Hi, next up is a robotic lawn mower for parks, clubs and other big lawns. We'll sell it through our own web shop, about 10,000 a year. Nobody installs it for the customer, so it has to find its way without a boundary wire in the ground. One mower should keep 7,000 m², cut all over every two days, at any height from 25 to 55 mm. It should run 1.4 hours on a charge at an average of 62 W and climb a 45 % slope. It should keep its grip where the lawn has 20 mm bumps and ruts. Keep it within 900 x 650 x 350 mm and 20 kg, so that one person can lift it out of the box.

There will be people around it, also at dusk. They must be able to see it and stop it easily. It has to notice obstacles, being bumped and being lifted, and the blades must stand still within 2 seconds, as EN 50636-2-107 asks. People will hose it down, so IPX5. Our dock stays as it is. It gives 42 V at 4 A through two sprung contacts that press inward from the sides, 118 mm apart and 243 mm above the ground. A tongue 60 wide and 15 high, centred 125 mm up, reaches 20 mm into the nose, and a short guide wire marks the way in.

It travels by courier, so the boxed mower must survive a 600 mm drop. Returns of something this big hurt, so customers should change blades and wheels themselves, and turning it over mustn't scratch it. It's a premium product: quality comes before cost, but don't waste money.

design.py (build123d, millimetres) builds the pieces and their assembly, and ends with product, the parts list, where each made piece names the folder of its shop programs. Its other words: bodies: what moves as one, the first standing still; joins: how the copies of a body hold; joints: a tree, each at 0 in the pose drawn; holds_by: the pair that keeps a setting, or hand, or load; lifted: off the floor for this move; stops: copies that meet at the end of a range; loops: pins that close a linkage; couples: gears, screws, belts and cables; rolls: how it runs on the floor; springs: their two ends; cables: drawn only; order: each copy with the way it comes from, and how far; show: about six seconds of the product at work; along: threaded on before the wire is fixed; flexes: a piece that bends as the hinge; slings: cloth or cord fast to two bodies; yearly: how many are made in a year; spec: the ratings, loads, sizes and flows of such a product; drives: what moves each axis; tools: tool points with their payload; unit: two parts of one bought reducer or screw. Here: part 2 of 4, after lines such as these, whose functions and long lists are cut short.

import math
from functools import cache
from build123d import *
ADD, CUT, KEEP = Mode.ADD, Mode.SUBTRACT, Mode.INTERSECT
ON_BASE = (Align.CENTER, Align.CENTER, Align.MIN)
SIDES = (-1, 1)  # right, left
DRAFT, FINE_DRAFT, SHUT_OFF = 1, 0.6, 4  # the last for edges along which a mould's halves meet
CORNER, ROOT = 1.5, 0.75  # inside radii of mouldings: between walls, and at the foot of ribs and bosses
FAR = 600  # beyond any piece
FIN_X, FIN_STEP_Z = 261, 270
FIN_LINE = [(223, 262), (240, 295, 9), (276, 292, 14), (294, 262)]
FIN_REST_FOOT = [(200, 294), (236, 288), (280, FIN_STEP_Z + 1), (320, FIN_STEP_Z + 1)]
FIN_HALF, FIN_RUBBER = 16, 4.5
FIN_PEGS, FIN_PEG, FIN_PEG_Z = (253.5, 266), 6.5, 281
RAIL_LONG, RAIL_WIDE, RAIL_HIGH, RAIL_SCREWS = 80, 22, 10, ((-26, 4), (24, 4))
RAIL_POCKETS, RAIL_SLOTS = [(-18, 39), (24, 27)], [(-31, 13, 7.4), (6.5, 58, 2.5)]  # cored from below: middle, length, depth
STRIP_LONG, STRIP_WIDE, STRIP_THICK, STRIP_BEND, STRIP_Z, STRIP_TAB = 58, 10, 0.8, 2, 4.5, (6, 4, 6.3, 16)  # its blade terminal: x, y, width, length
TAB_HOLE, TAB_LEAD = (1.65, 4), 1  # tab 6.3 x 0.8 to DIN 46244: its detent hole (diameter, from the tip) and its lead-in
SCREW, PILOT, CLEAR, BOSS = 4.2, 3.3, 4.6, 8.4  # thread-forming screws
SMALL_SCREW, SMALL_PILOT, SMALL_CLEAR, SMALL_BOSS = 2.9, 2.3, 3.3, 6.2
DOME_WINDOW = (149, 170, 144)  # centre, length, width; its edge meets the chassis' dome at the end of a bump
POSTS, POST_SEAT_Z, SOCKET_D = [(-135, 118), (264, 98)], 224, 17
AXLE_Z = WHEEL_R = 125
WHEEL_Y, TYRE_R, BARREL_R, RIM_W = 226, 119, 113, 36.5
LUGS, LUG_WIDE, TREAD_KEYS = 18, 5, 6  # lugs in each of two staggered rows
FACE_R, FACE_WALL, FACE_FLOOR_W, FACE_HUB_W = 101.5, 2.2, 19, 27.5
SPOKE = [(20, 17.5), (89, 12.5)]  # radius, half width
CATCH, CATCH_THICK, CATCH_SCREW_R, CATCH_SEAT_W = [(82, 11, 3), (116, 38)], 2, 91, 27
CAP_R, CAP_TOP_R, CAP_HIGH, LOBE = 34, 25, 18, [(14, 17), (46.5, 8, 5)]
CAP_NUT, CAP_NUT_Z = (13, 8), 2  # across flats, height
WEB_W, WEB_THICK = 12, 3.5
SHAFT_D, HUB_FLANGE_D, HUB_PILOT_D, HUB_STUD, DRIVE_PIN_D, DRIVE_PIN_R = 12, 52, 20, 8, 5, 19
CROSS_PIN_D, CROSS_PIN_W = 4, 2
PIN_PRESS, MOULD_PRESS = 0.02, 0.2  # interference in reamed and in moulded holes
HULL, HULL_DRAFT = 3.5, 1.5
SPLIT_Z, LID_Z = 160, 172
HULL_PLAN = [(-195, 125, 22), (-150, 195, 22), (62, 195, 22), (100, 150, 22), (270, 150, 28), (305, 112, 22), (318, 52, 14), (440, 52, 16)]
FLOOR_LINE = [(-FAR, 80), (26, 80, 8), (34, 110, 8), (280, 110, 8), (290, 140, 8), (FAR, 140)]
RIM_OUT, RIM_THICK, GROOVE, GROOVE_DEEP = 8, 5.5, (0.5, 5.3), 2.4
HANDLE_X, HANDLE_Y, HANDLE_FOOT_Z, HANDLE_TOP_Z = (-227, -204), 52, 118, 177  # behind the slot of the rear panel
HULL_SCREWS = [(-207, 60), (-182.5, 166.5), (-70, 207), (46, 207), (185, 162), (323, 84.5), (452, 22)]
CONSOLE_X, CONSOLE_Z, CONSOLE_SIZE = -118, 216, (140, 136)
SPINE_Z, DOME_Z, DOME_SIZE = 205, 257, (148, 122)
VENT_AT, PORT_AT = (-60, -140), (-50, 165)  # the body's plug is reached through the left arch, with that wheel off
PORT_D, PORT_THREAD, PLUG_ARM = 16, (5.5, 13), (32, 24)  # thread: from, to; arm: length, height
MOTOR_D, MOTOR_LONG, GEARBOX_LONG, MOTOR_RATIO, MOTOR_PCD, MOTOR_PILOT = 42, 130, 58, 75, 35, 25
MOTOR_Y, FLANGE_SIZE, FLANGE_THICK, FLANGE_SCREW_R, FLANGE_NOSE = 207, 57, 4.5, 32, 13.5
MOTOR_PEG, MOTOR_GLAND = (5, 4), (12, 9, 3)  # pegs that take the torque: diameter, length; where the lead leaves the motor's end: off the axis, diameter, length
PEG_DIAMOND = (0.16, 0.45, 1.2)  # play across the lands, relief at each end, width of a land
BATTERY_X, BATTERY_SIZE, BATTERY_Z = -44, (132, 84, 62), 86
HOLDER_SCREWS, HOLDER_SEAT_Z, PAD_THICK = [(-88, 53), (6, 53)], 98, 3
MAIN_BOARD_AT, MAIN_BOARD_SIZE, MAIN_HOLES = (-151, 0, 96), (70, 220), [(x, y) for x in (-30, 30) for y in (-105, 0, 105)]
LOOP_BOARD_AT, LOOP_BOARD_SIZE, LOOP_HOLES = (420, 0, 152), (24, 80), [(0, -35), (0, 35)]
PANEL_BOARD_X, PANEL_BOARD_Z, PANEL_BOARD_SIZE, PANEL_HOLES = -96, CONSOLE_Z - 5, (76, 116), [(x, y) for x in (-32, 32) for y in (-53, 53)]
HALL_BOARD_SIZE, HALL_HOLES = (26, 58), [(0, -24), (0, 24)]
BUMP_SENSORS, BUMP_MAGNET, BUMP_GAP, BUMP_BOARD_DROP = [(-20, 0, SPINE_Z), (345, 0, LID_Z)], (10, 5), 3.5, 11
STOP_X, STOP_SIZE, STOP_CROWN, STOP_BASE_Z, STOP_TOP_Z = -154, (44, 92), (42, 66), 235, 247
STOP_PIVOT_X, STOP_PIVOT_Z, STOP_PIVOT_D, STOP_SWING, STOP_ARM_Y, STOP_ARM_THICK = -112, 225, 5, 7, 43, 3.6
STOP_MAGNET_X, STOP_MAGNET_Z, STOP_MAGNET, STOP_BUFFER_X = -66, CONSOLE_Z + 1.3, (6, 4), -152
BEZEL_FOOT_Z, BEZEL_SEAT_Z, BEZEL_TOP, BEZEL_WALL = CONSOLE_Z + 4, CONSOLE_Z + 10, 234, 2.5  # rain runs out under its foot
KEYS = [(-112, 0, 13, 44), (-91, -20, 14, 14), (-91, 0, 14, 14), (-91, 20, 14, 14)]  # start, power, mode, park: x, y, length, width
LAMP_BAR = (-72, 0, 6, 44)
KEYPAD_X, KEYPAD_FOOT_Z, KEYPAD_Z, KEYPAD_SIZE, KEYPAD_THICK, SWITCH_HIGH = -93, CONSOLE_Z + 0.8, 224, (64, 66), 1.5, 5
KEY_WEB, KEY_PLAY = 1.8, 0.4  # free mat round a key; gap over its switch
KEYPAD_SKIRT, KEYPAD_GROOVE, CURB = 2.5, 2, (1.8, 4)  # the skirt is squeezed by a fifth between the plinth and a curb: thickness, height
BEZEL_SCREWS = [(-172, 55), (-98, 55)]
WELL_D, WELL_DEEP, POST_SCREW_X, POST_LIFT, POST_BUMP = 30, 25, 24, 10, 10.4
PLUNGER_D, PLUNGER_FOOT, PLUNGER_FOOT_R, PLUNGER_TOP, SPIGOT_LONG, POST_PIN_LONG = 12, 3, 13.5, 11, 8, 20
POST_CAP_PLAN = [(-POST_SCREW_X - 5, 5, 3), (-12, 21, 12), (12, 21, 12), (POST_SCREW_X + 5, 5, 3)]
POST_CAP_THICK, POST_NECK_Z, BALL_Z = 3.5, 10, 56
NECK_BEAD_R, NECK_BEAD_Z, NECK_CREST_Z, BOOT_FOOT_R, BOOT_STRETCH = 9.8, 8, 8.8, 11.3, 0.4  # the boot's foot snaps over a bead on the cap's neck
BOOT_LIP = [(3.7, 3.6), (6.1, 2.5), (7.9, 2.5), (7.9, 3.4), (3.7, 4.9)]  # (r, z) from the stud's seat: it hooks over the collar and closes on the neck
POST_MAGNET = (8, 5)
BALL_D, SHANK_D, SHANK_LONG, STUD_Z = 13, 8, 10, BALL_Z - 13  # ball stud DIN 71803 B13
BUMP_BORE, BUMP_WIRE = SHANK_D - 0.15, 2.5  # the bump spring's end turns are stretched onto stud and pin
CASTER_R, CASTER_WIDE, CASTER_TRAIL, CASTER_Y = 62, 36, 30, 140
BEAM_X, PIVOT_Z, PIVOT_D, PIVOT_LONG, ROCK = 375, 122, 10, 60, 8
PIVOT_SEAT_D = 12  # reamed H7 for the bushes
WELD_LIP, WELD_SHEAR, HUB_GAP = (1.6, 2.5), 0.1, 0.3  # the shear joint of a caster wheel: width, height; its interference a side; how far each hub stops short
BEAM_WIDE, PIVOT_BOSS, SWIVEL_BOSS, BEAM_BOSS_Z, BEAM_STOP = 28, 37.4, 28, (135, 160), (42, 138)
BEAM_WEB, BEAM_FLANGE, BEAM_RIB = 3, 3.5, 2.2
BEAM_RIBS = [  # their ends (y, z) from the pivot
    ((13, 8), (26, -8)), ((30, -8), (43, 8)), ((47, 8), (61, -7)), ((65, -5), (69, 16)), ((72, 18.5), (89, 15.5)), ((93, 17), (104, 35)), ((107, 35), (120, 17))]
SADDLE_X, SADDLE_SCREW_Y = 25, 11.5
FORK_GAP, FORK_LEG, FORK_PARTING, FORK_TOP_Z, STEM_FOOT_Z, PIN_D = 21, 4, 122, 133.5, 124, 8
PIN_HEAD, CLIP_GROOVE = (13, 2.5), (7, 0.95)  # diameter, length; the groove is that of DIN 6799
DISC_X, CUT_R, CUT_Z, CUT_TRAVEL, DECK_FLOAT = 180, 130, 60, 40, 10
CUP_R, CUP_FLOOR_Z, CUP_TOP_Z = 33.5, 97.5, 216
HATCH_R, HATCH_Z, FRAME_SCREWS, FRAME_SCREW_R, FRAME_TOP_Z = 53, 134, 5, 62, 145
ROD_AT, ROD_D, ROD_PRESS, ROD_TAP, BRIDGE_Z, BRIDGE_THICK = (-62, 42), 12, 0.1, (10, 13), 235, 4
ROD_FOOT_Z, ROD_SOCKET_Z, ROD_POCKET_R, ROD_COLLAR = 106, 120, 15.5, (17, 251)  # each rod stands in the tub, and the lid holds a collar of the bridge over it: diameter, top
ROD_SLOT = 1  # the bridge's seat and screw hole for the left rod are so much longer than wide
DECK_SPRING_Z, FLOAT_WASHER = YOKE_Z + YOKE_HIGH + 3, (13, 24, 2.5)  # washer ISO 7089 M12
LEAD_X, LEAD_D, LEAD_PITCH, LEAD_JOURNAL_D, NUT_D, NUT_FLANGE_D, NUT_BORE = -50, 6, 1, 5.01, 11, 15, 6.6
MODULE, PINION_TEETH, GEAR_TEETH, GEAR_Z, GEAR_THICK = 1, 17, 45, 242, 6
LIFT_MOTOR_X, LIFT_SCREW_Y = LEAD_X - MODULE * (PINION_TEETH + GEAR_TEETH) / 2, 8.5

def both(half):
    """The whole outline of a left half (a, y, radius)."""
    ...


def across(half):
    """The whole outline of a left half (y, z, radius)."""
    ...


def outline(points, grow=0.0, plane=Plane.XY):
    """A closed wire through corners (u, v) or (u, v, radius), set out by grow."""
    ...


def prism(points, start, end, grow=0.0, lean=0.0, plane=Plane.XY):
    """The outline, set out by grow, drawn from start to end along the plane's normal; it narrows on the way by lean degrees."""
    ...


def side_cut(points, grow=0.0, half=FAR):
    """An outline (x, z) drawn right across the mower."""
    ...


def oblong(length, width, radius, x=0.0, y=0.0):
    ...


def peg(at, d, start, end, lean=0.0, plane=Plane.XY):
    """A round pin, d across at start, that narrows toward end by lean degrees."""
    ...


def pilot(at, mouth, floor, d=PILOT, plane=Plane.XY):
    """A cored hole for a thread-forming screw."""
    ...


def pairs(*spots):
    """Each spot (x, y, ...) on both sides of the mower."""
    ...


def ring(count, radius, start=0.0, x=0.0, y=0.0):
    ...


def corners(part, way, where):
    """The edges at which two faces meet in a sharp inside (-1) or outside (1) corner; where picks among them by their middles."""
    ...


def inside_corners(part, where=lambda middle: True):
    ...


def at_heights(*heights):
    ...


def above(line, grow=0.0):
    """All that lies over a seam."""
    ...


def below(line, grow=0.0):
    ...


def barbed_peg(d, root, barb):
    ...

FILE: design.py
def make_fin_rest():
    """The third rest: a rubber band over the fin."""
    with BuildPart() as rest:
        add(side_cut(FIN_LINE, FIN_RUBBER, FIN_HALF - 2))
        fillet([e for face in rest.faces().filter_by(Axis.Y) for e in face.edges() if e.center().Z > FIN_STEP_Z], 2.5)
        add([side_cut(FIN_LINE, 0, 30), below(FIN_REST_FOOT)], mode=CUT)
        add([barbed_peg(FIN_PEG + 0.2, 295, FIN_PEG_Z + 1).moved(Pos(x)) for x in FIN_PEGS])
    return rest.part


def strip_shape(side):
    x, y, wide, long = STRIP_TAB
    with BuildPart() as strip:
        with BuildSketch(Plane.XY.offset(STRIP_Z)):
            with Locations((x, side * (RAIL_WIDE - 4))):
                RectangleRounded(STRIP_LONG, STRIP_WIDE, 2)
        extrude(amount=STRIP_THICK)
        with BuildSketch(Plane.YZ.offset(x - wide / 2)):
            with BuildLine():
                FilletPolyline((side * (RAIL_WIDE - 8), STRIP_Z + STRIP_THICK / 2), (side * y, STRIP_Z + STRIP_THICK / 2), (side * y, STRIP_Z - long), radius=STRIP_BEND + STRIP_THICK / 2)
                offset(amount=STRIP_THICK / 2, kind=Kind.INTERSECTION)
            make_face()
        extrude(amount=wide)
        tip = STRIP_Z - long
        split(bisect_by=Plane.XY.offset(tip))
        chamfer(strip.edges().filter_by(Axis.Y).group_by(Axis.Z)[0], TAB_LEAD)
        add(peg((x, tip + TAB_HOLE[1]), TAB_HOLE[0], -side * y - 2, -side * y + 2, plane=Plane.XZ), mode=CUT)
    return strip.part


def rail_shape(side):
    plan = oblong(RAIL_LONG, RAIL_WIDE - 0.3, 4, 0, side * (RAIL_WIDE + 0.3) / 2)
    with BuildPart() as rail:
        add([prism(plan, STRIP_Z, end, 0, lean) for end, lean in ((0, 3), (RAIL_HIGH, 8))])
        fillet(rail.edges().group_by(Axis.Z)[-1], 2)
        add([prism(oblong(long, 9, 1.2, x, side * 7), -1, RAIL_HIGH - 2.6, 0, DRAFT) for x, long in RAIL_POCKETS], mode=CUT)
        add([prism(oblong(long, 6, 1.2, x, side * 16), -1, high, 0, DRAFT) for x, long, high in RAIL_SLOTS], mode=CUT)
        add_bosses([(x, side * y) for x, y in RAIL_SCREWS], RAIL_HIGH - 2, 0, SMALL_BOSS, SMALL_PILOT, RAIL_HIGH - 2)
        add(strip_shape(side), mode=CUT)
    return rail.part


def make_left_rail():
    return rail_shape(1)


def make_right_rail():
    return rail_shape(-1)


def make_strip():
    """A charging contact, moulded into its rail."""
    return strip_shape(1)


# ================================================================ turned shapes
def turned(profile):
    """A profile (r, z) or (r, z, radius) revolved about z."""
    return Solid.revolve(Face(outline(profile, 0, Plane.XZ)), 360, Axis.Z).rotate(Axis.Z, 17)


def spun(shape, count, start=0.0):
    return [shape.rotate(Axis.Z, start + 360 * k / count) for k in range(count)]


def rib(a, b, root, tip, thick=2.0):
    """A drafted rib between two points of the plan."""
    along = Vector(b[0] - a[0], b[1] - a[1])
    return prism(oblong(along.length, thick, 0, along.length / 2), root, tip, 0, FINE_DRAFT, Plane((a[0], a[1], 0), x_dir=along))


def bosses(spots, root, tip, d=BOSS, bore=PILOT, deep=13.5):
    """Screw bosses from a wall, each with the blind pilot hole from its tip."""
    return [(peg(p, d, tip, root, -FINE_DRAFT), pilot(p, tip, tip + math.copysign(deep, root - tip), bore)) for p in spots]


def add_bosses(*sizes, **more):
    solids, holes = zip(*bosses(*sizes, **more))
    add(solids)
    add(holes, mode=CUT)


def drill(spots, d, start, end, lean=0.0):
    add([peg(p, d, start, end, lean) for p in spots], mode=CUT)


# ================================================================ drive wheels, about z; +x points to a lobe of the cap
def tread_keys():
    return spun(rib((BARREL_R - 1, 0), (BARREL_R + 2.2, 0), RIM_W - 2, 0, 4), TREAD_KEYS)


def make_rim():
    """The wheel: barrel, black side ring, dished web and hub."""
    ring_w, web_top = RIM_W - 3, WEB_W + WEB_THICK
    seats = ring(3, CATCH_SCREW_R, 60)
    with BuildPart() as rim:
        add(turned([(HUB_PILOT_D / 2 + 0.25, WEB_W), (100, WEB_W, 3), (105, ring_w, CORNER), (BARREL_R - 4, ring_w, CORNER), (BARREL_R - 3.5, 0), (BARREL_R, 0), (BARREL_R + 0.5, ring_w),
                    (TYRE_R, ring_w), (TYRE_R - 0.2, RIM_W, 1.2), (FACE_R + 0.5, RIM_W), (97, web_top, CORNER), (14.2, web_top), (14, FACE_HUB_W - FACE_WALL), (HUB_PILOT_D / 2 + 0.1, FACE_HUB_W - FACE_WALL)]))
        add(spun(rib((30, 0), (BARREL_R - 2, 0), WEB_W + 1, 2, 2.6), 12, 15))
        add(spun(rib((97, 0), (BARREL_R - 2, 0), ring_w + 1, WEB_W + 0.5, 3.1) - turned([(0, WEB_W), (97.6, WEB_W), (103.8, RIM_W), (0, RIM_W)]), 12, 15))
        add(tread_keys())
        add([peg(p, 12.5, CATCH_SEAT_W, WEB_W + 1, -2) for p in seats])
        add([peg(p, DRIVE_PIN_D + 5, web_top + 4, WEB_W + 1, -DRAFT) for p in ring(3, DRIVE_PIN_R)])
        drill(seats, 7.5, CATCH_SEAT_W - 2.5, WEB_W - 1, -2)
        drill(seats, SMALL_CLEAR, CATCH_SEAT_W - 3, CATCH_SEAT_W + 1)
        drill(ring(3, DRIVE_PIN_R), DRIVE_PIN_D + 0.4, WEB_W - 1, web_top + 5, FINE_DRAFT)
    return rim.part


TREAD_MID = 17


def make_tread():
    """The lugged tyre, moulded over the barrel and its keys."""
    top = RIM_W - 3
    lug = [(TYRE_R - 2, -LUG_WIDE / 2 - 0.8), (WHEEL_R, -LUG_WIDE / 2 + 0.8), (WHEEL_R, LUG_WIDE / 2 - 0.8), (TYRE_R - 2, LUG_WIDE / 2 + 0.8)]
    with BuildPart() as tread:
        add(turned([(BARREL_R, 0), (TYRE_R - 1, 0), (TYRE_R, 1), (TYRE_R + 0.3, TREAD_MID), (TYRE_R, top), (BARREL_R + 0.5, top)]))
        add(spun(prism(lug, TREAD_MID, top - 1, 0, FINE_DRAFT), LUGS))
        add(spun(prism(lug, TREAD_MID, 2, 0, FINE_DRAFT), LUGS, 180 / LUGS))
        add(tread_keys(), mode=CUT)
    return tread.part


@cache
def face_form(depth):
    """The wheel face: a dish, a raised hub and six spokes, three of which widen under the catches."""
    dish = turned([(0, 5), (FACE_R + 2 * depth, 5 - depth), (FACE_R + 2 * depth - 0.4, RIM_W - depth), (98 + depth / 3, RIM_W - depth), (75 + depth / 3, FACE_FLOOR_W - depth), (0, FACE_FLOOR_W - depth)])
    crown = turned([(0, 10), (99, 10), (99, RIM_W - depth), (84, RIM_W - depth), (LOBE[1][0] + 1, FACE_HUB_W - depth), (0, FACE_HUB_W - depth)])
    short = [SPOKE[0], (80, 12.5), (110, 37)]
    spokes = [prism(both(half), RIM_W + 1, 12, -depth * 1.1 - 1.2, -24) for half in (SPOKE, short)]
    star = peg((0, 0), 76 - 2.3 * depth, RIM_W + 1, 12, -20).fuse(*spun(spokes[0], 3), *spun(spokes[1], 3, 60))
    return dish.fuse(star & crown)


def make_wheel_face():
    with BuildPart() as face:
        add(face_form(0))
        add(face_form(FACE_WALL).fuse(peg((0, 0), 2 * FACE_R + 3, 0, 8)), mode=CUT)
        fillet(inside_corners(face.part), FACE_WALL / 2)
        drill([(0, 0)], HUB_PILOT_D + 0.4, FACE_HUB_W - 4, FACE_HUB_W + 1)
        drill(ring(3, CATCH_SCREW_R, 60), SMALL_BOSS + 0.6, RIM_W - 3, RIM_W + 1)
    return face.part


def make_catch():
    """One of three black catches that hold the face in the rim."""
    with BuildPart() as catch:
        add(prism(both([*CATCH, (130, CATCH[1][1])]), RIM_W, RIM_W + CATCH_THICK, 0, 15))
        add(turned([(0, RIM_W - 1), (TYRE_R, RIM_W - 1), (TYRE_R - 1, RIM_W + 3), (0, RIM_W + 3)]), mode=KEEP)
        add_bosses([(CATCH_SCREW_R, 0)], RIM_W + 0.5, CATCH_SEAT_W, SMALL_BOSS, SMALL_PILOT, 9)
    return catch.part


@cache
def cap_form(depth):
    dome = turned([(0, -depth), (CAP_R - depth, -depth), (CAP_R - 2.5 - depth, CAP_HIGH - 8 - depth / 2), (CAP_TOP_R + 1 - depth / 2, CAP_HIGH - depth, 4 - depth), (0, CAP_HIGH - depth)])
    steps = [(-depth, -depth), (CAP_HIGH - 6.5 - depth * 0.6, -1.2 - depth), (CAP_HIGH - 4 - depth, -3.4 - depth * 0.6)]
    lobe = Solid.make_loft([outline(both(LOBE), grow, Plane.XY.offset(z)) for z, grow in steps], ruled=True)
    return dome.fuse(*spun(lobe.fillet(1, lobe.edges().group_by(Axis.Z)[-1]) if depth else lobe, 3))


def make_cap_nut():
    """ISO 7042 M8, at its place in the cap."""
    with BuildPart() as nut:
        with BuildSketch(Plane.XY.offset(CAP_NUT_Z)):
            RegularPolygon(CAP_NUT[0] / 2, 6, major_radius=False, rotation=30)
            Circle(HUB_STUD / 2, mode=CUT)
        extrude(amount=CAP_NUT[1])
    return nut.part


def make_wheel_cap():
    """The three-lobed hand nut, moulded over a lock nut; its inner ring clamps face and rim through the rim's hub."""
    with BuildPart() as cap:
        add(cap_form(0))
        add(cap_form(2.5), mode=CUT)
        add(turned([(HUB_STUD / 2 + 0.2, 0), (9.2, 0), (9.4, CAP_HIGH - 1), (HUB_STUD / 2, CAP_HIGH - 1), (HUB_STUD / 2, CAP_NUT_Z + 1), (HUB_STUD / 2 + 0.2, CAP_NUT_Z + 1)]))
        add(turned([(11.9, 0), (14, 0), (14.2, CAP_HIGH - 1), (11.7, CAP_HIGH - 1)]))
        fillet(inside_corners(cap.part, lambda p: at_heights(CAP_HIGH - 2.5)(p) and math.hypot(p.X, p.Y) > 13), ROOT)
        add(spun(rib((8, 0), (CAP_R - 10, 0), CAP_HIGH - 1, 2, 1.8), 6))
        add(make_cap_nut(), mode=CUT)
    return cap.part


HUB_BORE = [(0, 17.75), (SHAFT_D / 2 - 0.1, 15.6), (SHAFT_D / 2 - 0.1, 15), (SHAFT_D / 2, 15), (SHAFT_D / 2, -3.5), (SHAFT_D / 2 + 0.5, -4)]
HUB_BOSS = [(11.5, -4), (12, -3.5), (12, WEB_W - 4), (HUB_FLANGE_D / 2, WEB_W - 4)]
HUB_PILOT = [(HUB_PILOT_D / 2, WEB_W), (HUB_PILOT_D / 2, 26), (HUB_PILOT_D / 2 - 0.5, 26.5)]
HUB_RELIEF_D, HUB_STUD_Z = 6.2, (29, 40)


def make_wheel_hub():
    """Pinned to the gearmotor's shaft; three dowels drive the wheel, and its stud takes the cap."""
    (root, tip), r = HUB_STUD_Z, HUB_STUD / 2
    threaded = [(HUB_RELIEF_D / 2, HUB_PILOT[-1][1]), (HUB_RELIEF_D / 2, root), (r, root), (r, tip - 0.8), (r - 0.8, tip), (0, tip)]
    with BuildPart() as hub:
        add(turned([*HUB_BORE, *HUB_BOSS, (HUB_FLANGE_D / 2, WEB_W), *HUB_PILOT, *threaded]))
        drill(ring(3, DRIVE_PIN_R), DRIVE_PIN_D - PIN_PRESS, WEB_W - 5, WEB_W + 1)
        add(peg((0, CROSS_PIN_W), CROSS_PIN_D - PIN_PRESS, -13, 13, plane=Plane.XZ), mode=CUT)
    return hub.part


def diamond_peg(d, long):
    """Bears in its hole by two narrow lands across x, and is relieved along x."""
    (play, relief, land), r = PEG_DIAMOND, d / 2
    with BuildPart() as pin:
        with BuildSketch():
            Circle(r - play / 2)
            Polygon(*both([(r - relief, 0.6), (land / 2, r), (-land / 2, r), (relief - r, 0.6)]), align=None, mode=KEEP)
        extrude(amount=-long, taper=FINE_DRAFT)
        chamfer(pin.edges().group_by(Axis.Z)[0], 0.5)
    return pin.part


def make_motor_flange():
    """Carries a gearmotor in the tub's side, with the wheel's bearing and shaft seal; its bore centres the gearbox, and four diamond pegs in the gearbox's face take the torque."""
    with BuildPart() as flange:
        add(prism(oblong(FLANGE_SIZE, FLANGE_SIZE, 6), 0, FLANGE_THICK, 0, DRAFT))
        add(peg((0, 0), 27.4, 1, FLANGE_NOSE, DRAFT))
        add(turned([(0, -1), (MOTOR_PILOT / 2 + 0.05, -1), (MOTOR_PILOT / 2 + 0.05, 2.2), (9, 2.2), (9, FLANGE_THICK), ((21 - MOULD_PRESS) / 2, FLANGE_THICK), ((21 - MOULD_PRESS) / 2, FLANGE_NOSE - 0.5), (11, FLANGE_NOSE), (0, FLANGE_NOSE)]), mode=CUT)
        add(turned([(22.9, -1), (25.7, -1), (25.6, 1.55), (23, 1.55)]), mode=CUT)
        add(spun(diamond_peg(*MOTOR_PEG).moved(Pos(MOTOR_PCD / 2)), 4, 45))
        drill(ring(4, MOTOR_PCD / 2), 4.4, -1, 6, FINE_DRAFT)
        drill(ring(4, FLANGE_SCREW_R, 45), CLEAR, -1, 6, FINE_DRAFT)
    return flange.part


# ================================================================ front axle, about its pivot; casters, about their swivel on the lawn
BEAM_TOP = (BEAM_STOP[1] - PIVOT_Z) * math.cos(math.radians(ROCK)) - (BEAM_STOP[0] + 4) * math.sin(math.radians(ROCK))
BEAM_FOOT = -9.5


def beam_line(end):
    low, high = BEAM_BOSS_Z[0] - PIVOT_Z + 2, BEAM_BOSS_Z[1] - PIVOT_Z - 1
    return across([(58, BEAM_TOP, 10), (92, high, 12), (end, high), (end, low), (91, low, 8), (62, BEAM_FOOT, 20)])


def bearing_bore(low, high, outer=22, wide=7):
    """Two seats for ball bearings with a shoulder between them."""
    r, middle = (outer - MOULD_PRESS) / 2, (low + high) / 2
    return turned([(0, low - 0.1), (r + 0.5, low - 0.1), (r, low + 0.4), (r, low + wide), (r - 1.1, low + wide), (r - 1.2, middle), (r - 1.1, high - wide), (r, high - wide), (r, high - 0.4), (r + 0.5, high + 0.1), (0, high + 0.1)])


def moulded_beam():
    """The rocking front axle: an I-beam with diagonal ribs against a caster's twist, and its pivot's bore cored small."""
    low, high = (z - PIVOT_Z for z in BEAM_BOSS_Z)
    between_bosses = prism(both([(-BEAM_WIDE, CASTER_Y), (0, CASTER_Y - SWIVEL_BOSS / 2 - 2.5), (BEAM_WIDE, CASTER_Y)]), BEAM_FOOT, high)
    with BuildPart() as beam:
        add([prism(beam_line(CASTER_Y - 5), 0, way * BEAM_WIDE / 2, 0, FINE_DRAFT, Plane.YZ) for way in SIDES])
        add([prism(beam_line(CASTER_Y + 5), way * BEAM_WEB / 2, way * BEAM_WIDE, -BEAM_FLANGE, -DRAFT, Plane.YZ) & between_bosses for way in SIDES], mode=CUT)
        add([Plane.YZ * rib((side * a[0], a[1]), (side * b[0], b[1]), 0, way * BEAM_WIDE / 2, BEAM_RIB) for a, b in BEAM_RIBS for side in SIDES for way in SIDES])
        add([peg((0, 0), 18.4, 0, way * PIVOT_BOSS / 2, DRAFT, Plane.YZ) for way in SIDES])
        fillet(inside_corners(beam.part, lambda p: abs(p.X) < BEAM_WIDE / 2 - 0.01), CORNER)
        add([peg((0, side * CASTER_Y), SWIVEL_BOSS, low, high) for side in SIDES])
        bores = [bearing_bore(low, high).moved(Pos(0, side * CASTER_Y)) for side in SIDES]
        add(bores + [peg((0, 0), PIVOT_SEAT_D - 0.6, 0, way * 20, -FINE_DRAFT, Plane.YZ) for way in SIDES], mode=CUT)
    return beam.part


def make_beam():
    with BuildPart() as beam:
        add(moulded_beam())
        add(peg((0, 0), PIVOT_SEAT_D, -PIVOT_BOSS, PIVOT_BOSS, plane=Plane.YZ), mode=CUT)
    return beam.part


def pivot_seat(d):
    return peg((0, 0), d, -10, PIVOT_LONG / 2 - SADDLE_X + 0.2, plane=Plane.YZ)


def saddle(root):
    """Half a seat for the pivot pin, from its axis to root, closed at the outer end."""
    return prism(oblong(12, 16, 1, 2.5), 0, root, 0, -FINE_DRAFT).cut(pivot_seat(PIVOT_D))


def make_pivot_cap():
    """Clamps one end of the pivot pin into its saddle under the tub."""
    with BuildPart() as cap:
        add(prism(oblong(14, 2 * SADDLE_SCREW_Y + 11, 4, 2), -0.2, -4.2, 0, DRAFT))
        add(peg((0, 0), PIVOT_D + 6.5, -4.5, 8.5, plane=Plane.YZ) & prism(oblong(12.6, 14, 0, 2), -0.2, -12, 0, DRAFT))
        add(pivot_seat(PIVOT_D - 0.04), mode=CUT)
        drill(pairs((0, SADDLE_SCREW_Y)), CLEAR, -6, 1, FINE_DRAFT)
    return cap.part


FORK_SIDE = [(13, FORK_TOP_Z, 3), (-38, FORK_TOP_Z, 6), (-CASTER_TRAIL - 16, FORK_PARTING), (-CASTER_TRAIL - 11, CASTER_R - 11, 10), (-CASTER_TRAIL + 8, CASTER_R - 11, 10), (14.5, FORK_PARTING)]


def make_fork():
    wide = FORK_GAP + FORK_LEG
    with BuildPart() as fork:
        add(side_cut(FORK_SIDE, 0, 40))
        add(prism(across([(wide - 0.8, 40), (wide, FORK_PARTING), (wide - 0.3, FORK_TOP_Z + 0.01, 4)]), -60, 30, plane=Plane.YZ), mode=KEEP)
        add(prism(across([(FORK_GAP + 0.2, 30), (FORK_GAP - 0.8, FORK_TOP_Z - FORK_LEG, 3)]), -70, 40, plane=Plane.YZ), mode=CUT)
        add([peg((0, 0), 16, STEM_FOOT_Z, FORK_TOP_Z - 1, -DRAFT), peg((0, 0), 12, FORK_TOP_Z - 1, BEAM_BOSS_Z[0])])
        drill([(0, 0)], PIN_D - 0.08, STEM_FOOT_Z - 1, BEAM_BOSS_Z[0] + 1)
        add(peg((-CASTER_TRAIL, CASTER_R), PIN_D + 0.1, -40, 40, plane=Plane.XZ), mode=CUT)
    return fork.part


def caster_shell(joint):
    """One side of a hollow caster wheel; joint is the section of its rim, from the inside outward. Hub and ribs stop short of the other side's."""
    half, seat = CASTER_WIDE / 2, (22 - MOULD_PRESS) / 2
    with BuildPart() as wheel:
        add(turned([(9.1, HUB_GAP), (12.6, HUB_GAP), (12.8, half - 9), (14.6, half - 7), (14.8, half - 5), (27, half - 5), (31, half - 3.2), (CASTER_R - 5, half - 3.2, 8), *joint, (CASTER_R, 0), (CASTER_R, 1.5),
                    (CASTER_R - 1.8, half, 11), (30, half), (26, half - 1.8), (16, half - 1.8), (14.5, half), (11.4, half), (seat + 0.06, half - 0.5), (seat, half - 7), (9.3, half - 7)]))
        add(spun(rib((12, 0), (CASTER_R - 2.5, 0), half - 2.5, WELD_LIP[1] + 1, 2.2) & turned([(0, -1), (CASTER_R - 1, -1), (CASTER_R - 3, half - 2, 9), (0, half - 2)]), 6, 30))
    return wheel.part


WELD_R = CASTER_R - WELD_LIP[0]


def make_caster_half():
    """Its lip is spin-welded into the cover's step."""
    (wide, high), r = WELD_LIP, WELD_R + WELD_SHEAR
    return caster_shell([(r - wide - 0.1, 0), (r - wide, -high), (r - 0.4, -high), (r, 0.5 - high), (r, 0)])


def make_caster_cover():
    """Its step is deeper than the lip is high, and takes the melt."""
    wide, high = WELD_LIP
    return caster_shell([(WELD_R - wide - 0.3, high + 0.4), (WELD_R, high + 0.4), (WELD_R, 0)])


def clip_groove(r, z, d, wide):
    return [(r, z), (d / 2, z), (d / 2, z + wide), (r, z + wide)]


def clip_pin(grip):
    """A headed pin with a groove for a clip, grip from the head."""
    r, (head, high) = PIN_D / 2, PIN_HEAD
    return [(0, -high), (head / 2, -high, 0.5), (head / 2, 0), (r, 0), *clip_groove(r, grip, *CLIP_GROOVE), (r, grip + 2.5), (r - 0.5, grip + 3), (0, grip + 3)]


STEM_GRIP, AXLE_GRIP = BEAM_BOSS_Z[1] - STEM_FOOT_Z + 0.2, 2 * (FORK_GAP + FORK_LEG) - 0.7


def make_stem():
    with BuildPart() as stem:
        add(turned(clip_pin(STEM_GRIP)))
    return stem.part


def make_caster_axle():
    with BuildPart() as axle:
        add(turned(clip_pin(AXLE_GRIP)))
    return axle.part

# ================================================================ chassis, in place
def hull(start, end, grow, lean=0.0):
    return prism(both(HULL_PLAN), start, end, grow, lean)


def on_board(at, holes):
    return [(at[0] + x, at[1] + y) for x, y in holes]


def motor_place(side):
    """The face on which a gearmotor's flange lies; z points outward, x down."""
    return Location(Plane((0, side * MOTOR_Y, AXLE_Z), x_dir=(0, 0, -1), z_dir=(0, side, 0)))


def motor_hole(side):
    return motor_place(side) * peg((0, 0), MOTOR_D + 2.8, 0.5, -18, FINE_DRAFT)


def rod_spots():
    return [(DISC_X + x, y) for x, y in pairs(ROD_AT)]


def rod_seat():
    r = (ROD_D - ROD_PRESS) / 2
    return turned([(0, ROD_FOOT_Z), (r, ROD_FOOT_Z), (r, ROD_SOCKET_Z - 0.5), (r + 0.5, ROD_SOCKET_Z), (0, ROD_SOCKET_Z)])


def frame_screws(x=0.0):
    return ring(FRAME_SCREWS, FRAME_SCREW_R, 180, x)


@cache
def tub_form(depth):
    walls = (hull(SPLIT_Z + depth, 70, -depth, HULL_DRAFT) & above(FLOOR_LINE, -depth)).solid()
    walls = walls.fillet(HULL + CORNER - depth, corners(walls, 1, lambda p: p.Z < SPLIT_Z - RIM_THICK))
    pockets = [peg(p, 2 * (ROD_POCKET_R + HULL - depth), HATCH_Z + 2, 95, HULL_DRAFT) for p in rod_spots()]
    hatch = peg((DISC_X, 0), 2 * (FRAME_SCREW_R + 6 + depth), HATCH_Z - HULL + depth, 100, -3).cut(*pockets).solid()
    return walls.cut(hatch.fillet(2 * CORNER + depth, corners(hatch, 1, lambda p: 101 < p.Z < HATCH_Z - HULL - 1)))


def handle_hood(depth):
    """The top of the handle; with depth, the room for the fingers in it, which is open below and ahead."""
    back, front = HANDLE_X
    return prism(oblong(front - back - depth, 2 * (HANDLE_Y - depth), 0, (front + back + depth) / 2), SPLIT_Z, HANDLE_TOP_Z - depth, 0, SHUT_OFF)


def handle():
    """A hooked grip on two cheeks, by which the chassis is carried; the body then only rides on it."""
    back, wall = HANDLE_X[0], HULL_PLAN[0][0] + HULL
    slope = side_cut([(back - 1, SPLIT_Z + 1), (back - 1, SPLIT_Z - 6), (wall - 2, HANDLE_FOOT_Z + 1), (wall + 1, HANDLE_FOOT_Z + 1), (wall + 1, SPLIT_Z + 1)])
    cheeks = [prism(oblong(wall - back, HULL, 0, (wall + back) / 2, side * (HANDLE_Y - HULL / 2)), SPLIT_Z, HANDLE_FOOT_Z, 0, FINE_DRAFT) & slope for side in SIDES]
    lip = prism(oblong(HULL, 2 * HANDLE_Y - 2, 0, back + HULL / 2), SPLIT_Z, SPLIT_Z - 1.2, 0, 40)
    hood = handle_hood(0).cut(handle_hood(HULL)).solid()
    return [hood.fillet(CORNER, inside_corners(hood)), *cheeks, lip]


def saddle_pocket(way, grow=0.0):
    """Cores a saddle out from above, down to an arch over the pin."""
    pocket = prism(oblong(6.6, 12.4, 1, BEAM_X + way * (SADDLE_X + 2.5)), FLOOR_LINE[4][1] + HULL + 1, PIVOT_Z, grow, DRAFT)
    return pocket.cut(peg((0, PIVOT_Z), PIVOT_D + 2 * (HULL - grow), 0, FAR, plane=Plane.YZ), prism(oblong(2 * FAR, 40, 0), 0, PIVOT_Z + 5 - grow))


def make_tub():
    """The lower chassis: motor collars, battery bay, hatch and rod sockets for the cutting unit, saddles for the front axle, handle and a grooved rim."""
    rear, mid, nose = (FLOOR_LINE[k][1] + HULL - 1 for k in (0, 2, 4))
    (long, wide, _), screws = BATTERY_SIZE, pairs(*HULL_SCREWS)
    in_bays = lambda p: p.X < FLOOR_LINE[4][0] and abs(p.Y) < HULL_PLAN[1][1] - HULL and p.Z < SPLIT_Z - RIM_THICK - 1
    with BuildPart() as tub:
        add(tub_form(0))
        add(hull(SPLIT_Z, SPLIT_Z - RIM_THICK, RIM_OUT, HULL_DRAFT))
        fillet(inside_corners(tub.part), CORNER)
        add([motor_place(side) * peg((0, 0), 53, 0, -14, -FINE_DRAFT) for side in SIDES])
        add(handle())
        fillet(inside_corners(tub.part, lambda p: p.Z < SPLIT_Z - 2), ROOT)
        add([peg(p, BOSS + 1.2, SPLIT_Z, SPLIT_Z - 14, FINE_DRAFT) for p in screws])
        add([motor_place(side) * peg(p, BOSS, 0, -14, -FINE_DRAFT) for side in SIDES for p in ring(4, FLANGE_SCREW_R, 45)])
        add(tub_form(HULL), mode=CUT)
        fillet(inside_corners(tub.part, at_heights(mid + 1)), CORNER)
        posts = bosses(pairs(*HOLDER_SCREWS), rear, HOLDER_SEAT_Z)
        posts += bosses(on_board(MAIN_BOARD_AT, MAIN_HOLES), rear, MAIN_BOARD_AT[2], SMALL_BOSS, SMALL_PILOT, 12)
        posts += bosses(on_board(LOOP_BOARD_AT, LOOP_HOLES), nose, LOOP_BOARD_AT[2], SMALL_BOSS, SMALL_PILOT, 9)
        posts += bosses(pairs(*((BEAM_X + way * SADDLE_X, SADDLE_SCREW_Y) for way in SIDES)), nose - 1, PIVOT_Z, deep=18)
        posts += [(peg(p, BOSS + 0.4, HATCH_Z - 1, HATCH_Z - 14, FINE_DRAFT), pilot(p, HATCH_Z, HATCH_Z - 11.5)) for p in frame_screws(DISC_X)]
        feet, sockets = ([peg(p, ROD_D + 7, mid - 1, end, DRAFT) for p in rod_spots()] for end in (ROD_FOOT_Z - 3, ROD_SOCKET_Z))
        saddles = [Location((BEAM_X + way * SADDLE_X, 0, PIVOT_Z), (0, 0, 90 - 90 * way)) * saddle(nose - PIVOT_Z - 1) for way in SIDES]
        add([boss for boss, _ in posts] + feet + saddles)
        fillet(inside_corners(tub.part, at_heights(*(z + side for z in (rear, mid, nose) for side in (1, 1 - HULL)), HATCH_Z - HULL)), ROOT)
        add(hull(SPLIT_Z + 1, SPLIT_Z - GROOVE_DEEP, GROOVE[1]).cut(hull(SPLIT_Z + 2, SPLIT_Z - 5, GROOVE[0])), mode=CUT)
        ribs = [rib((x, -200), (x, 200), rear, BATTERY_Z, 2.6) for x in (-100, -60, -30, -4)]
        ribs += [rib((BATTERY_X + i * (long / 2 + 1.8), -30), (BATTERY_X + i * (long / 2 + 1.8), 30), rear, BATTERY_Z + 14, 2.8) for i in SIDES]
        ribs += [rib((-56, side * (wide / 2 + 1.8)), (-34, side * (wide / 2 + 1.8)), rear, BATTERY_Z + 14, 2.8) for side in SIDES]
        ribs += [rib((-24, side * y), (27, side * y), rear, AXLE_Z - 8, 3).cut(peg((0, AXLE_Z), MOTOR_D + 0.4, -300, 300, plane=Plane.XZ)) for side in SIDES for y in (100, 165)]
        ribs += [rib((x, side * y0), (x, side * 200), low, top, 2.6) for side in SIDES for x, y0, low, top in ((-100, 172, rear, 135), (-45, 172, rear, 135), (140, 132, mid, 145), (215, 132, mid, 145))]
        ribs += [rib(a, b, mid, mid + 7, 2.6) for a, b in zip(ring(8, FRAME_SCREW_R + 8.5, 22.5, DISC_X), ring(8, 165, 22.5, DISC_X)) if 60 < b[0] < 280]
        ribs += [rib((x - ROD_D / 2 - 2, y), (48, y), mid, mid + 7, 2.6) for x, y in rod_spots()]
        ribs += [rib((x, -200), (x, 200), mid, mid + 7, 2.6) for x in (48, 268)]
        add((ribs[0].fuse(*ribs[1:]) & tub_form(HULL / 2)).solids())
        fillet(inside_corners(tub.part, lambda p: in_bays(p) or at_heights(SPLIT_Z - GROOVE_DEEP)(p)), ROOT)
        add(sockets + [prism(oblong(20, 4, 0, BEAM_X, side * (BEAM_STOP[0] + 2)), BEAM_STOP[1], nose - 1, 0, -DRAFT) for side in SIDES])
        holes = [hole for _, hole in posts] + [pilot(p, SPLIT_Z, SPLIT_Z - 14.5) for p in screws] + [rod_seat().moved(Pos(*p)) for p in rod_spots()]
        holes += [peg((DISC_X, 0), 2 * HATCH_R, HATCH_Z - 6, HATCH_Z + 1, -DRAFT), *(saddle_pocket(way) for way in SIDES)]
        holes += [shape for side in SIDES for shape in (motor_hole(side), *(motor_place(side) * pilot(p, 0, -12.5) for p in ring(4, FLANGE_SCREW_R, 45)))]
        add(holes, mode=CUT)
    return tub.part


def rounded_block(plan, start, top, depth, edge=6):
    block = prism(plan, top - depth, start, -depth, -HULL_DRAFT)
    return block.fillet(edge - depth, block.edges().group_by(Axis.Z)[-1])


KEYPAD_PLAN = oblong(*KEYPAD_SIZE, 7, KEYPAD_X)


@cache
def lid_form(depth):
    plate = hull(SPLIT_Z - depth, LID_Z - depth, -depth, HULL_DRAFT)
    towers = [rounded_block(oblong(*CONSOLE_SIZE, 14, CONSOLE_X), LID_Z - 6, CONSOLE_Z, depth, 4),
              rounded_block(oblong(200, 96, 14, 15), LID_Z - 6, SPINE_Z, depth, 10),
              rounded_block(oblong(*DOME_SIZE, 24, DOME_WINDOW[0]), LID_Z - 6, DOME_Z, depth)]
    return plate.fuse(*towers, prism(KEYPAD_PLAN, KEYPAD_Z - depth, CONSOLE_Z - 6, -depth, -FINE_DRAFT))


def post_screws():
    return [(x + way * POST_SCREW_X, y) for x, y in pairs(*POSTS) for way in SIDES]


HALL_Z = LID_Z - WELL_DEEP - 3 - 2  # the top of the sensor board under a post


def stop_saddles(root, gap):
    """Half bearings for the stop button's trunnions, from the wall at root to within gap of their axis."""
    near = STOP_PIVOT_Z + math.copysign(gap, root - STOP_PIVOT_Z)
    seat = peg((STOP_PIVOT_X, STOP_PIVOT_Z), STOP_PIVOT_D + 0.3, -FAR, FAR, plane=Plane.XZ)
    return [prism(oblong(11, 3, 0, x, y), near, root, 0, -FINE_DRAFT).cut(seat) for x, y in pairs((STOP_PIVOT_X, STOP_ARM_Y + STOP_ARM_THICK / 2 + 1.9))]


def collar_socket():
    """Hangs from the dome, and takes a collar of the bridge."""
    r, roof, mouth = ROD_COLLAR[0] / 2 + 0.15, DOME_Z - HULL + 1, ROD_COLLAR[1] - 6
    return turned([(r + 0.8, mouth), (r + 2.4, mouth), (r + 2.55, roof), (r - 0.1, roof), (r, mouth + 1.2)])


def post_well():
    r, draft = WELL_D / 2, (WELL_DEEP + 1) * math.tan(math.radians(DRAFT))
    return turned([(0, -WELL_DEEP), (r - draft, -WELL_DEEP, 1), (r, 1), (0, 1)])


def make_lid():
    """The upper chassis: console tower with a plinth for the keypad, dome over the cutting unit, and a well for each post."""
    screws, under, panel = pairs(*HULL_SCREWS), LID_Z - HULL + 1, on_board((PANEL_BOARD_X, 0), PANEL_HOLES)
    buffer_top = STOP_PIVOT_Z - (STOP_PIVOT_X - STOP_BUFFER_X) * math.tan(math.radians(STOP_SWING))
    with BuildPart() as lid:
        add(lid_form(0))
        add(hull(SPLIT_Z, SPLIT_Z + HULL, RIM_OUT, HULL_DRAFT))
        add([peg(p, 11.5, SPLIT_Z, SPLIT_Z + HULL, HULL_DRAFT) for p in screws])
        add(lid_form(HULL), mode=CUT)
        fillet(inside_corners(lid.part, lambda p: p.Z > SPLIT_Z + HULL - 0.1 and not at_heights(CONSOLE_Z)(p)), CORNER)
        posts = bosses([spot for p in pairs(*POSTS) for spot in on_board(p, HALL_HOLES)], under, HALL_Z, SMALL_BOSS - 0.6, SMALL_PILOT, 9.5)
        posts += [post for p in BUMP_SENSORS for post in bosses(on_board(p, HALL_HOLES), p[2] - HULL + 1, p[2] - BUMP_BOARD_DROP, SMALL_BOSS, SMALL_PILOT, 8.7)]
        posts += bosses(panel, CONSOLE_Z - HULL + 1, PANEL_BOARD_Z, SMALL_BOSS, SMALL_PILOT, 8.7)
        posts += bosses(pairs(*BEZEL_SCREWS), CONSOLE_Z - 1, BEZEL_SEAT_Z, SMALL_BOSS, SMALL_PILOT, 9)
        posts += [(peg(p, SMALL_BOSS + 0.4, under, LID_Z - 12, FINE_DRAFT), pilot(p, LID_Z, LID_Z - 10, SMALL_PILOT)) for p in post_screws()]
        wells = [peg(p, WELL_D + 6, under, LID_Z - WELL_DEEP - 3, DRAFT) for p in pairs(*POSTS)]
        add([boss for boss, _ in posts] + wells + [collar_socket().moved(Pos(*p)) for p in rod_spots()])
        curb = prism(KEYPAD_PLAN, CONSOLE_Z + CURB[1], CONSOLE_Z - 1, KEYPAD_GROOVE + CURB[0], -FINE_DRAFT)
        curb = curb.cut(prism(KEYPAD_PLAN, CONSOLE_Z - 2, CONSOLE_Z + CURB[1] + 1, KEYPAD_GROOVE, -FINE_DRAFT))
        buffers = [prism(oblong(2, 5, 0, x, y), buffer_top, CONSOLE_Z - 1, 0, -4) for x, y in pairs((STOP_BUFFER_X + 1, STOP_SIZE[1] / 2 - 1))]
        add([curb, *buffers, *stop_saddles(CONSOLE_Z - 1, 0), *(peg(p, SMALL_BOSS, CONSOLE_Z + 6, CONSOLE_Z - 1, -DRAFT) for p in panel)])
        fillet(inside_corners(lid.part, at_heights(CONSOLE_Z, *(z - HULL for z in (LID_Z, SPINE_Z, CONSOLE_Z, DOME_Z)))), ROOT)
        add(turned([(4, CONSOLE_Z - 1), (6.6, CONSOLE_Z - 1), (6.4, CONSOLE_Z + 3), (4.2, CONSOLE_Z + 3)]).moved(Pos(STOP_X)))
        holes = [post_well().moved(Pos(*p, LID_Z)) for p in pairs(*POSTS)] + [hole for _, hole in posts]
        holes += [peg(p, CLEAR, SPLIT_Z - 1, SPLIT_Z + 5, -FINE_DRAFT) for p in screws] + [peg(p, d + 0.2, LID_Z - 5, LID_Z + 1, -FINE_DRAFT) for p, d in ((PORT_AT, PORT_D), (VENT_AT, 12))]
        holes += [prism(key_outline(key, grow), KEYPAD_Z - 4, KEYPAD_Z + 1, 0, -DRAFT) for key, grow in (*((key, KEY_WEB) for key in KEYS), (LAMP_BAR, -1))]
        add(holes, mode=CUT)
    return lid.part


HOLDER_Z = BATTERY_Z + BATTERY_SIZE[2] + PAD_THICK * 2 / 3
HOLDER_PLAN = oblong(120, 130, 12, (HOLDER_SCREWS[0][0] + HOLDER_SCREWS[1][0]) / 2)


def make_battery_holder():
    """A ribbed plate on four legs that presses the battery into its bay through a foam pad."""
    legs, top = pairs(*HOLDER_SCREWS), HOLDER_Z + 3
    with BuildPart() as holder:
        add(prism(HOLDER_PLAN, top, HOLDER_Z, 0, DRAFT))
        add([peg(p, 16, HOLDER_SEAT_Z, top - 1, -1.5) for p in legs])
        add(prism(oblong(104, 80, 6, BATTERY_X - 1), top - 1, top + 6, 0, DRAFT))
        add(prism(oblong(99, 75, 3.5, BATTERY_X - 1), top, top + 7, 0, -DRAFT), mode=CUT)
        add([rib((BATTERY_X - 1 + x - way * 24, -38.5), (BATTERY_X - 1 + x + way * 24, 38.5), top - 1, top + 5.5) for x in (-25, 0, 25) for way in SIDES])
        drill(legs, 10.5, HOLDER_SEAT_Z + 3, top + 1, -1.5)
        drill(legs, CLEAR, HOLDER_SEAT_Z - 1, HOLDER_SEAT_Z + 4)
    return holder.part


# ================================================================ controls, in place
def key_outline(key, grow=0.0):
    x, y, long, wide = key
    return oblong(long + 2 * grow, wide + 2 * grow, min(long, wide) / 2 + grow - 1, x, y)


BEZEL_PLAN = oblong(CONSOLE_SIZE[0] - 8, CONSOLE_SIZE[1] - 8, 10, CONSOLE_X)


def make_bezel():
    """Closes the stop button's bearings, and keeps the keypad from lifting."""
    roof = BEZEL_TOP - BEZEL_WALL
    with BuildPart() as bezel:
        add(prism(BEZEL_PLAN, BEZEL_FOOT_Z, BEZEL_TOP, 0, 2))
        add(prism(BEZEL_PLAN, BEZEL_FOOT_Z - 1, roof, -BEZEL_WALL, 2), mode=CUT)
        add(prism(KEYPAD_PLAN, roof + 1, KEYPAD_Z + KEYPAD_THICK, 1.5, DRAFT).cut(prism(KEYPAD_PLAN, roof + 2, KEYPAD_Z, -0.5, -DRAFT)))
        fillet(inside_corners(bezel.part), BEZEL_WALL / 2)
        add([peg(p, 9.4, BEZEL_SEAT_Z, roof + 1, -DRAFT) for p in pairs(*BEZEL_SCREWS)])
        add(stop_saddles(roof + 1, 0.2))
        fillet(inside_corners(bezel.part, lambda p: p.Z > roof - 2), BEZEL_WALL / 4)
        drill(pairs(*BEZEL_SCREWS), 6, BEZEL_SEAT_Z + 3, BEZEL_TOP + 1, -DRAFT)
        drill(pairs(*BEZEL_SCREWS), SMALL_CLEAR, BEZEL_SEAT_Z - 1, BEZEL_SEAT_Z + 4)
        add([prism(key_outline(key, 0.4), roof - 0.5, BEZEL_TOP + 1) for key in (*KEYS, LAMP_BAR)] + [prism(STOP_PLAN, roof - 0.5, BEZEL_TOP + 1, 1.6)], mode=CUT)
    return bezel.part


def make_keypad():
    """A translucent cap over the console's plinth, whose skirt seals in the groove round it; a plunger under each key reaches its switch."""
    foot, squeeze = KEYPAD_FOOT_Z, (KEYPAD_SKIRT - KEYPAD_GROOVE) / 2
    with BuildPart() as pad:
        add(prism(KEYPAD_PLAN, foot, KEYPAD_Z + KEYPAD_THICK, KEYPAD_GROOVE + squeeze + 0.05, FINE_DRAFT))
        add(prism(KEYPAD_PLAN, foot - 1, KEYPAD_Z, 0.06 - squeeze, FINE_DRAFT), mode=CUT)
        add([prism(key_outline(key), KEYPAD_Z + 1, BEZEL_TOP + 1.5, 0, 2) for key in (*KEYS, LAMP_BAR)])
        fillet(pad.edges().group_by(Axis.Z)[-1], 1)
        add([peg(key, 4.5, KEYPAD_Z + 1, PANEL_BOARD_Z + SWITCH_HIGH + KEY_PLAY, 2) for key in KEYS])
        add(prism(key_outline(LAMP_BAR, -1.1), KEYPAD_Z + 1, KEYPAD_Z - HULL))
    return pad.part


STOP_PLAN, STOP_MAGNETS = oblong(*STOP_SIZE, 5, STOP_X), pairs((STOP_MAGNET_X, STOP_ARM_Y))
STOP_ARM = [(STOP_BUFFER_X + 4, STOP_PIVOT_Z), (STOP_BUFFER_X + 4, STOP_BASE_Z), (STOP_PIVOT_X - 21, STOP_BASE_Z), (STOP_PIVOT_X - 21, STOP_PIVOT_Z + 6), (STOP_PIVOT_X, STOP_PIVOT_Z + 6),
            (STOP_MAGNET_X - 8, STOP_PIVOT_Z), (STOP_MAGNET_X - 4, STOP_PIVOT_Z), (STOP_MAGNET_X - 4, STOP_PIVOT_Z - 5), (STOP_PIVOT_X - 20, STOP_PIVOT_Z - 4)]


@cache
def stop_form(depth):
    base = prism(STOP_PLAN, STOP_PIVOT_Z - depth, STOP_BASE_Z - depth, -depth, DRAFT)
    crown = prism(oblong(*STOP_CROWN, 9, STOP_X), STOP_BASE_Z - 0.5 - depth, STOP_TOP_Z - depth, -depth * 0.8, 14)
    return base.fuse(crown if depth else crown.fillet(3, crown.edges().group_by(Axis.Z)[-1]))


def make_stop_button():
    """Rocks on two trunnions, and lifts the magnets in its arms off the sealed console, away from two Hall switches."""
    arms = [oblong(200, STOP_ARM_THICK, 0, STOP_PIVOT_X, y) for _, y in STOP_MAGNETS]
    with BuildPart() as button:
        add(stop_form(0))
        add(stop_form(BEZEL_WALL), mode=CUT)
        fillet(inside_corners(button.part), BEZEL_WALL / 2)
        add([prism(plan, STOP_PIVOT_Z, STOP_PIVOT_Z + way * 8, 0, DRAFT) & side_cut(STOP_ARM) for plan in arms for way in SIDES])
        add([peg((STOP_PIVOT_X, STOP_PIVOT_Z), STOP_PIVOT_D, y, y + math.copysign(6, y), plane=Plane.XZ) for _, y in STOP_MAGNETS])
        add([peg(p, STOP_MAGNET[0] + 4, STOP_PIVOT_Z, CONSOLE_Z, DRAFT) for p in STOP_MAGNETS])
        drill(STOP_MAGNETS, STOP_MAGNET[0] + 0.1, STOP_MAGNET_Z, STOP_PIVOT_Z + 1, -FINE_DRAFT)
        add(turned([(4.6, STOP_TOP_Z - 1), (6.6, STOP_TOP_Z - 1), (6.4, STOP_TOP_Z - 7), (4.8, STOP_TOP_Z - 7)]).moved(Pos(STOP_X)))
    return button.part


def coil(outer, wire, long):
    with BuildPart() as spring:
        Cylinder(outer / 2, long, align=ON_BASE)
        Hole(outer / 2 - wire)
    return spring.part


SPRINGS = {  # outside, wire, active coils, free length, fitted length
    "stop": (16, 1, 4, 38, STOP_TOP_Z - BEZEL_WALL - CONSOLE_Z),
    "lift": (20, 1, 5, 25, WELL_DEEP - PLUNGER_FOOT),
    "bump": (BUMP_BORE + 2 * BUMP_WIRE, BUMP_WIRE, 7.5, STUD_Z - PLUNGER_TOP + 0.1, STUD_Z - PLUNGER_TOP),
    "deck": (17, 1.2, 6, 42, CUP_TOP_Z + DECK_FLOAT - DECK_SPRING_Z),
}


def make_spring(name):
    outer, wire, _, _, fitted = SPRINGS[name]
    return coil(outer, wire, fitted)


# ================================================================ body posts, from the lid's top
POST_PIN_Z = PLUNGER_TOP + SPIGOT_LONG - POST_PIN_LONG


def post_pin():
    return dowel(SHANK_D, POST_PIN_LONG).moved(Pos(0, 0, POST_PIN_Z))


def make_plunger():
    """Rises against its spring when the body is lifted, and takes its magnet away from the sensor. The bump spring's end turns grip a grooved steel pin, over which it is moulded."""
    foot, seat_r, seat_z = -WELL_DEEP, (POST_MAGNET[0] - MOULD_PRESS) / 2, POST_MAGNET[1] - WELL_DEEP
    with BuildPart() as plunger:
        add(turned([(seat_r, foot), (PLUNGER_FOOT_R, foot), (PLUNGER_FOOT_R, foot + PLUNGER_FOOT), (PLUNGER_D / 2 + 0.15, foot + PLUNGER_FOOT), (PLUNGER_D / 2 - 0.2, PLUNGER_TOP),
                    (0, PLUNGER_TOP), (0, POST_PIN_Z - 2.5), (3.2, POST_PIN_Z - 2.5), (3.45, seat_z), (seat_r, seat_z)]))
        add(post_pin(), mode=CUT)
    return plunger.part


POST_SLEEVE_Z = -WELL_DEEP + PLUNGER_FOOT + POST_LIFT


def neck_bead(under=0.0):
    crest = NECK_BEAD_R - under
    return turned([(crest - 1.8, NECK_BEAD_Z - 0.2), (crest, NECK_BEAD_Z + 0.2), (crest, NECK_CREST_Z), (crest - 0.8, POST_NECK_Z), (crest - 1.8, POST_NECK_Z)])


def make_post_cap():
    with BuildPart() as cap:
        add(prism(both(POST_CAP_PLAN), 0, POST_CAP_THICK, 0, DRAFT))
        add([peg((0, 0), 17.4, 1, POST_SLEEVE_Z, FINE_DRAFT), peg((0, 0), 18, 1, POST_NECK_Z, FINE_DRAFT), neck_bead()])
        fillet(inside_corners(cap.part, at_heights(POST_CAP_THICK)), CORNER)
        drill([(0, 0)], PLUNGER_D + 0.75, POST_SLEEVE_Z - 1, POST_NECK_Z + 1, FINE_DRAFT)
        add(turned([(15.95, -1), (18.05, -1), (18, 1.2), (16, 1.2)]), mode=CUT)
        drill(ring(2, POST_SCREW_X), SMALL_CLEAR, -1, 5, FINE_DRAFT)
    return cap.part


def folds(inner, outer, low, high, count):
    """The middle line of a bellows, from a valley at low to a valley at high."""
    return [((inner, outer)[k % 2], low + (high - low) * k / (2 * count)) for k in range(2 * count + 1)]


BOOT_LINE = [(9.3, POST_CAP_THICK + CORNER), *folds(9.3, 13.5, 11, STUD_Z - 2.5, 6), (7, STUD_Z), (7, STUD_Z + 2.5)]


def sleeve(line, wall):
    return [*((r - wall / 2, z) for r, z in line), *((r + wall / 2, z) for r, z in line[::-1])]


def make_post_boot():
    """Hooked at both ends, so that it stays on when the body is lifted."""
    (r, foot), (_, fold) = BOOT_LINE[:2]
    with BuildPart() as boot:
        add(turned(sleeve(BOOT_LINE, 1.8)))
        add(turned([(r, foot), (BOOT_FOOT_R, foot), (BOOT_FOOT_R, fold + 1), (r, fold)]))
        add(turned(BOOT_LIP).moved(Pos(0, 0, STUD_Z)))
        add(neck_bead(BOOT_STRETCH), mode=CUT)
    return boot.part


def make_socket():
    """Pushed into the shell; it snaps over a post's ball."""
    centre, r, throat = LID_Z + BALL_Z - POST_SEAT_Z, SOCKET_D / 2 + 0.5, BALL_D / 2 - 0.8
    with BuildPart() as socket:
        add(turned([(7.5, -2), (r + 2, -2), (r + 2, 0), (r, 0), (r - 0.2, 14.5), (r - 1.3, 16), (5.5, 16), (5.3, 13.5), (0, 13.5), (0, centre), (throat, centre), (throat, centre - 3.5)]))
        with Locations((0, 0, centre)):
            Sphere(BALL_D / 2, rotation=(0, 0, 17), mode=CUT)
    return socket.part


# ================================================================ cutting unit, about the disc's axis at its true height
RODS = pairs(ROD_AT)
FRAME_Z = HATCH_Z + 2


def make_lift_frame():
    """Clamps the bellows into the tub's hatch, carries the lead screw, and stops the yoke at the lowest cut."""
    with BuildPart() as frame:
        add(turned([(CUP_R + 4, FRAME_Z), (FRAME_SCREW_R + 5.5, FRAME_Z), (FRAME_SCREW_R + 5.4, FRAME_Z + 3.5), (CUP_R + 7.2, FRAME_Z + 3.5), (CUP_R + 7, FRAME_TOP_Z - 1), (CUP_R + 4.2, FRAME_TOP_Z - 1)]))
        add([peg(p, 9, FRAME_Z + 1, HATCH_Z) for p in frame_screws()] + [peg((LEAD_X, 0), 12, FRAME_Z + 1, FRAME_TOP_Z, DRAFT)])
        add([peg(p, 4.5, FRAME_Z + 1, FRAME_TOP_Z, DRAFT) for p in pairs((LEAD_X - 2, 14))])
        drill(frame_screws(), CLEAR, HATCH_Z - 1, FRAME_Z + 5, FINE_DRAFT)
        drill(RODS, 2 * ROD_POCKET_R - 1, FRAME_Z - 1, FRAME_TOP_Z, -DRAFT)
        drill([(LEAD_X, 0)], 4.15, FRAME_TOP_Z + 1, FRAME_TOP_Z - 7)
    return frame.part


def make_guide_rod():
    """Hardened and ground for the ball bushes, with a soft core for its thread."""
    with BuildPart() as rod:
        Cylinder(ROD_D / 2, BRIDGE_Z - ROD_FOOT_Z, align=ON_BASE)
        chamfer(rod.edges().filter_by(GeomType.CIRCLE), 0.5)
        with Locations(rod.faces().sort_by(Axis.Z)[-1]):
            Hole(2, ROD_TAP[0])
            Hole(1.65, ROD_TAP[1])
        add(peg((0, 0), 3.3, BRIDGE_Z - ROD_FOOT_Z - ROD_TAP[1], BRIDGE_Z - ROD_FOOT_Z - ROD_TAP[1] - 0.59, 70), mode=CUT)
    return rod.part


def make_bridge():
    """Ties the rods together and, by its collars, to the lid; it carries the lift motor and the lead screw's upper bearing. The right rod locates it, and the left one clocks it in a slot."""
    top, (x, y), r, rim = BRIDGE_Z + BRIDGE_THICK, ROD_AT, ROD_COLLAR[0] / 2, ROD_COLLAR[1]
    with BuildPart() as bridge:
        add(prism(both([(LIFT_MOTOR_X - 15, 14, 6), (x - 8, y + 11, 9), (x + 10, y + 11, 9), (LEAD_X + 13, 10, 10)]), BRIDGE_Z, top, 0, DRAFT))
        add(peg((LEAD_X, 0), 22, top - 1, GEAR_Z - 0.6, DRAFT))
        add([peg(p, ROD_D + 5.5, BRIDGE_Z + 1, BRIDGE_Z - 3, DRAFT) for p in RODS])
        add([turned([(r - 2.9, top - 1), (r + 0.1, top - 1), (r - 0.05, rim - 1), (r - 0.8, rim), (r - 2.7, rim)]).moved(Pos(*p)) for p in RODS])
        for d, start, end, lean in ((ROD_D + 0.1, BRIDGE_Z, BRIDGE_Z - 4, -DRAFT), (4.5, BRIDGE_Z - 1, top + 1, FINE_DRAFT)):
            drill(RODS[:1], d, start, end, lean)
            with BuildSketch(Plane.XY.offset(start)):
                with Locations(RODS[1]):
                    SlotCenterToCenter(ROD_SLOT, d, rotation=90)
            extrude(amount=end - start, taper=lean, mode=CUT)
        drill([(LEAD_X, 0)], 15.85, GEAR_Z, GEAR_Z - 5.6)
        drill([(LEAD_X, 0)], 9, BRIDGE_Z - 1, top)
        drill([(LIFT_MOTOR_X, 0)], 7.3, BRIDGE_Z - 1, top + 1, FINE_DRAFT)
        drill(pairs((LIFT_MOTOR_X, LIFT_SCREW_Y)), 3.4, BRIDGE_Z - 1, top + 1, FINE_DRAFT)
    return bridge.part
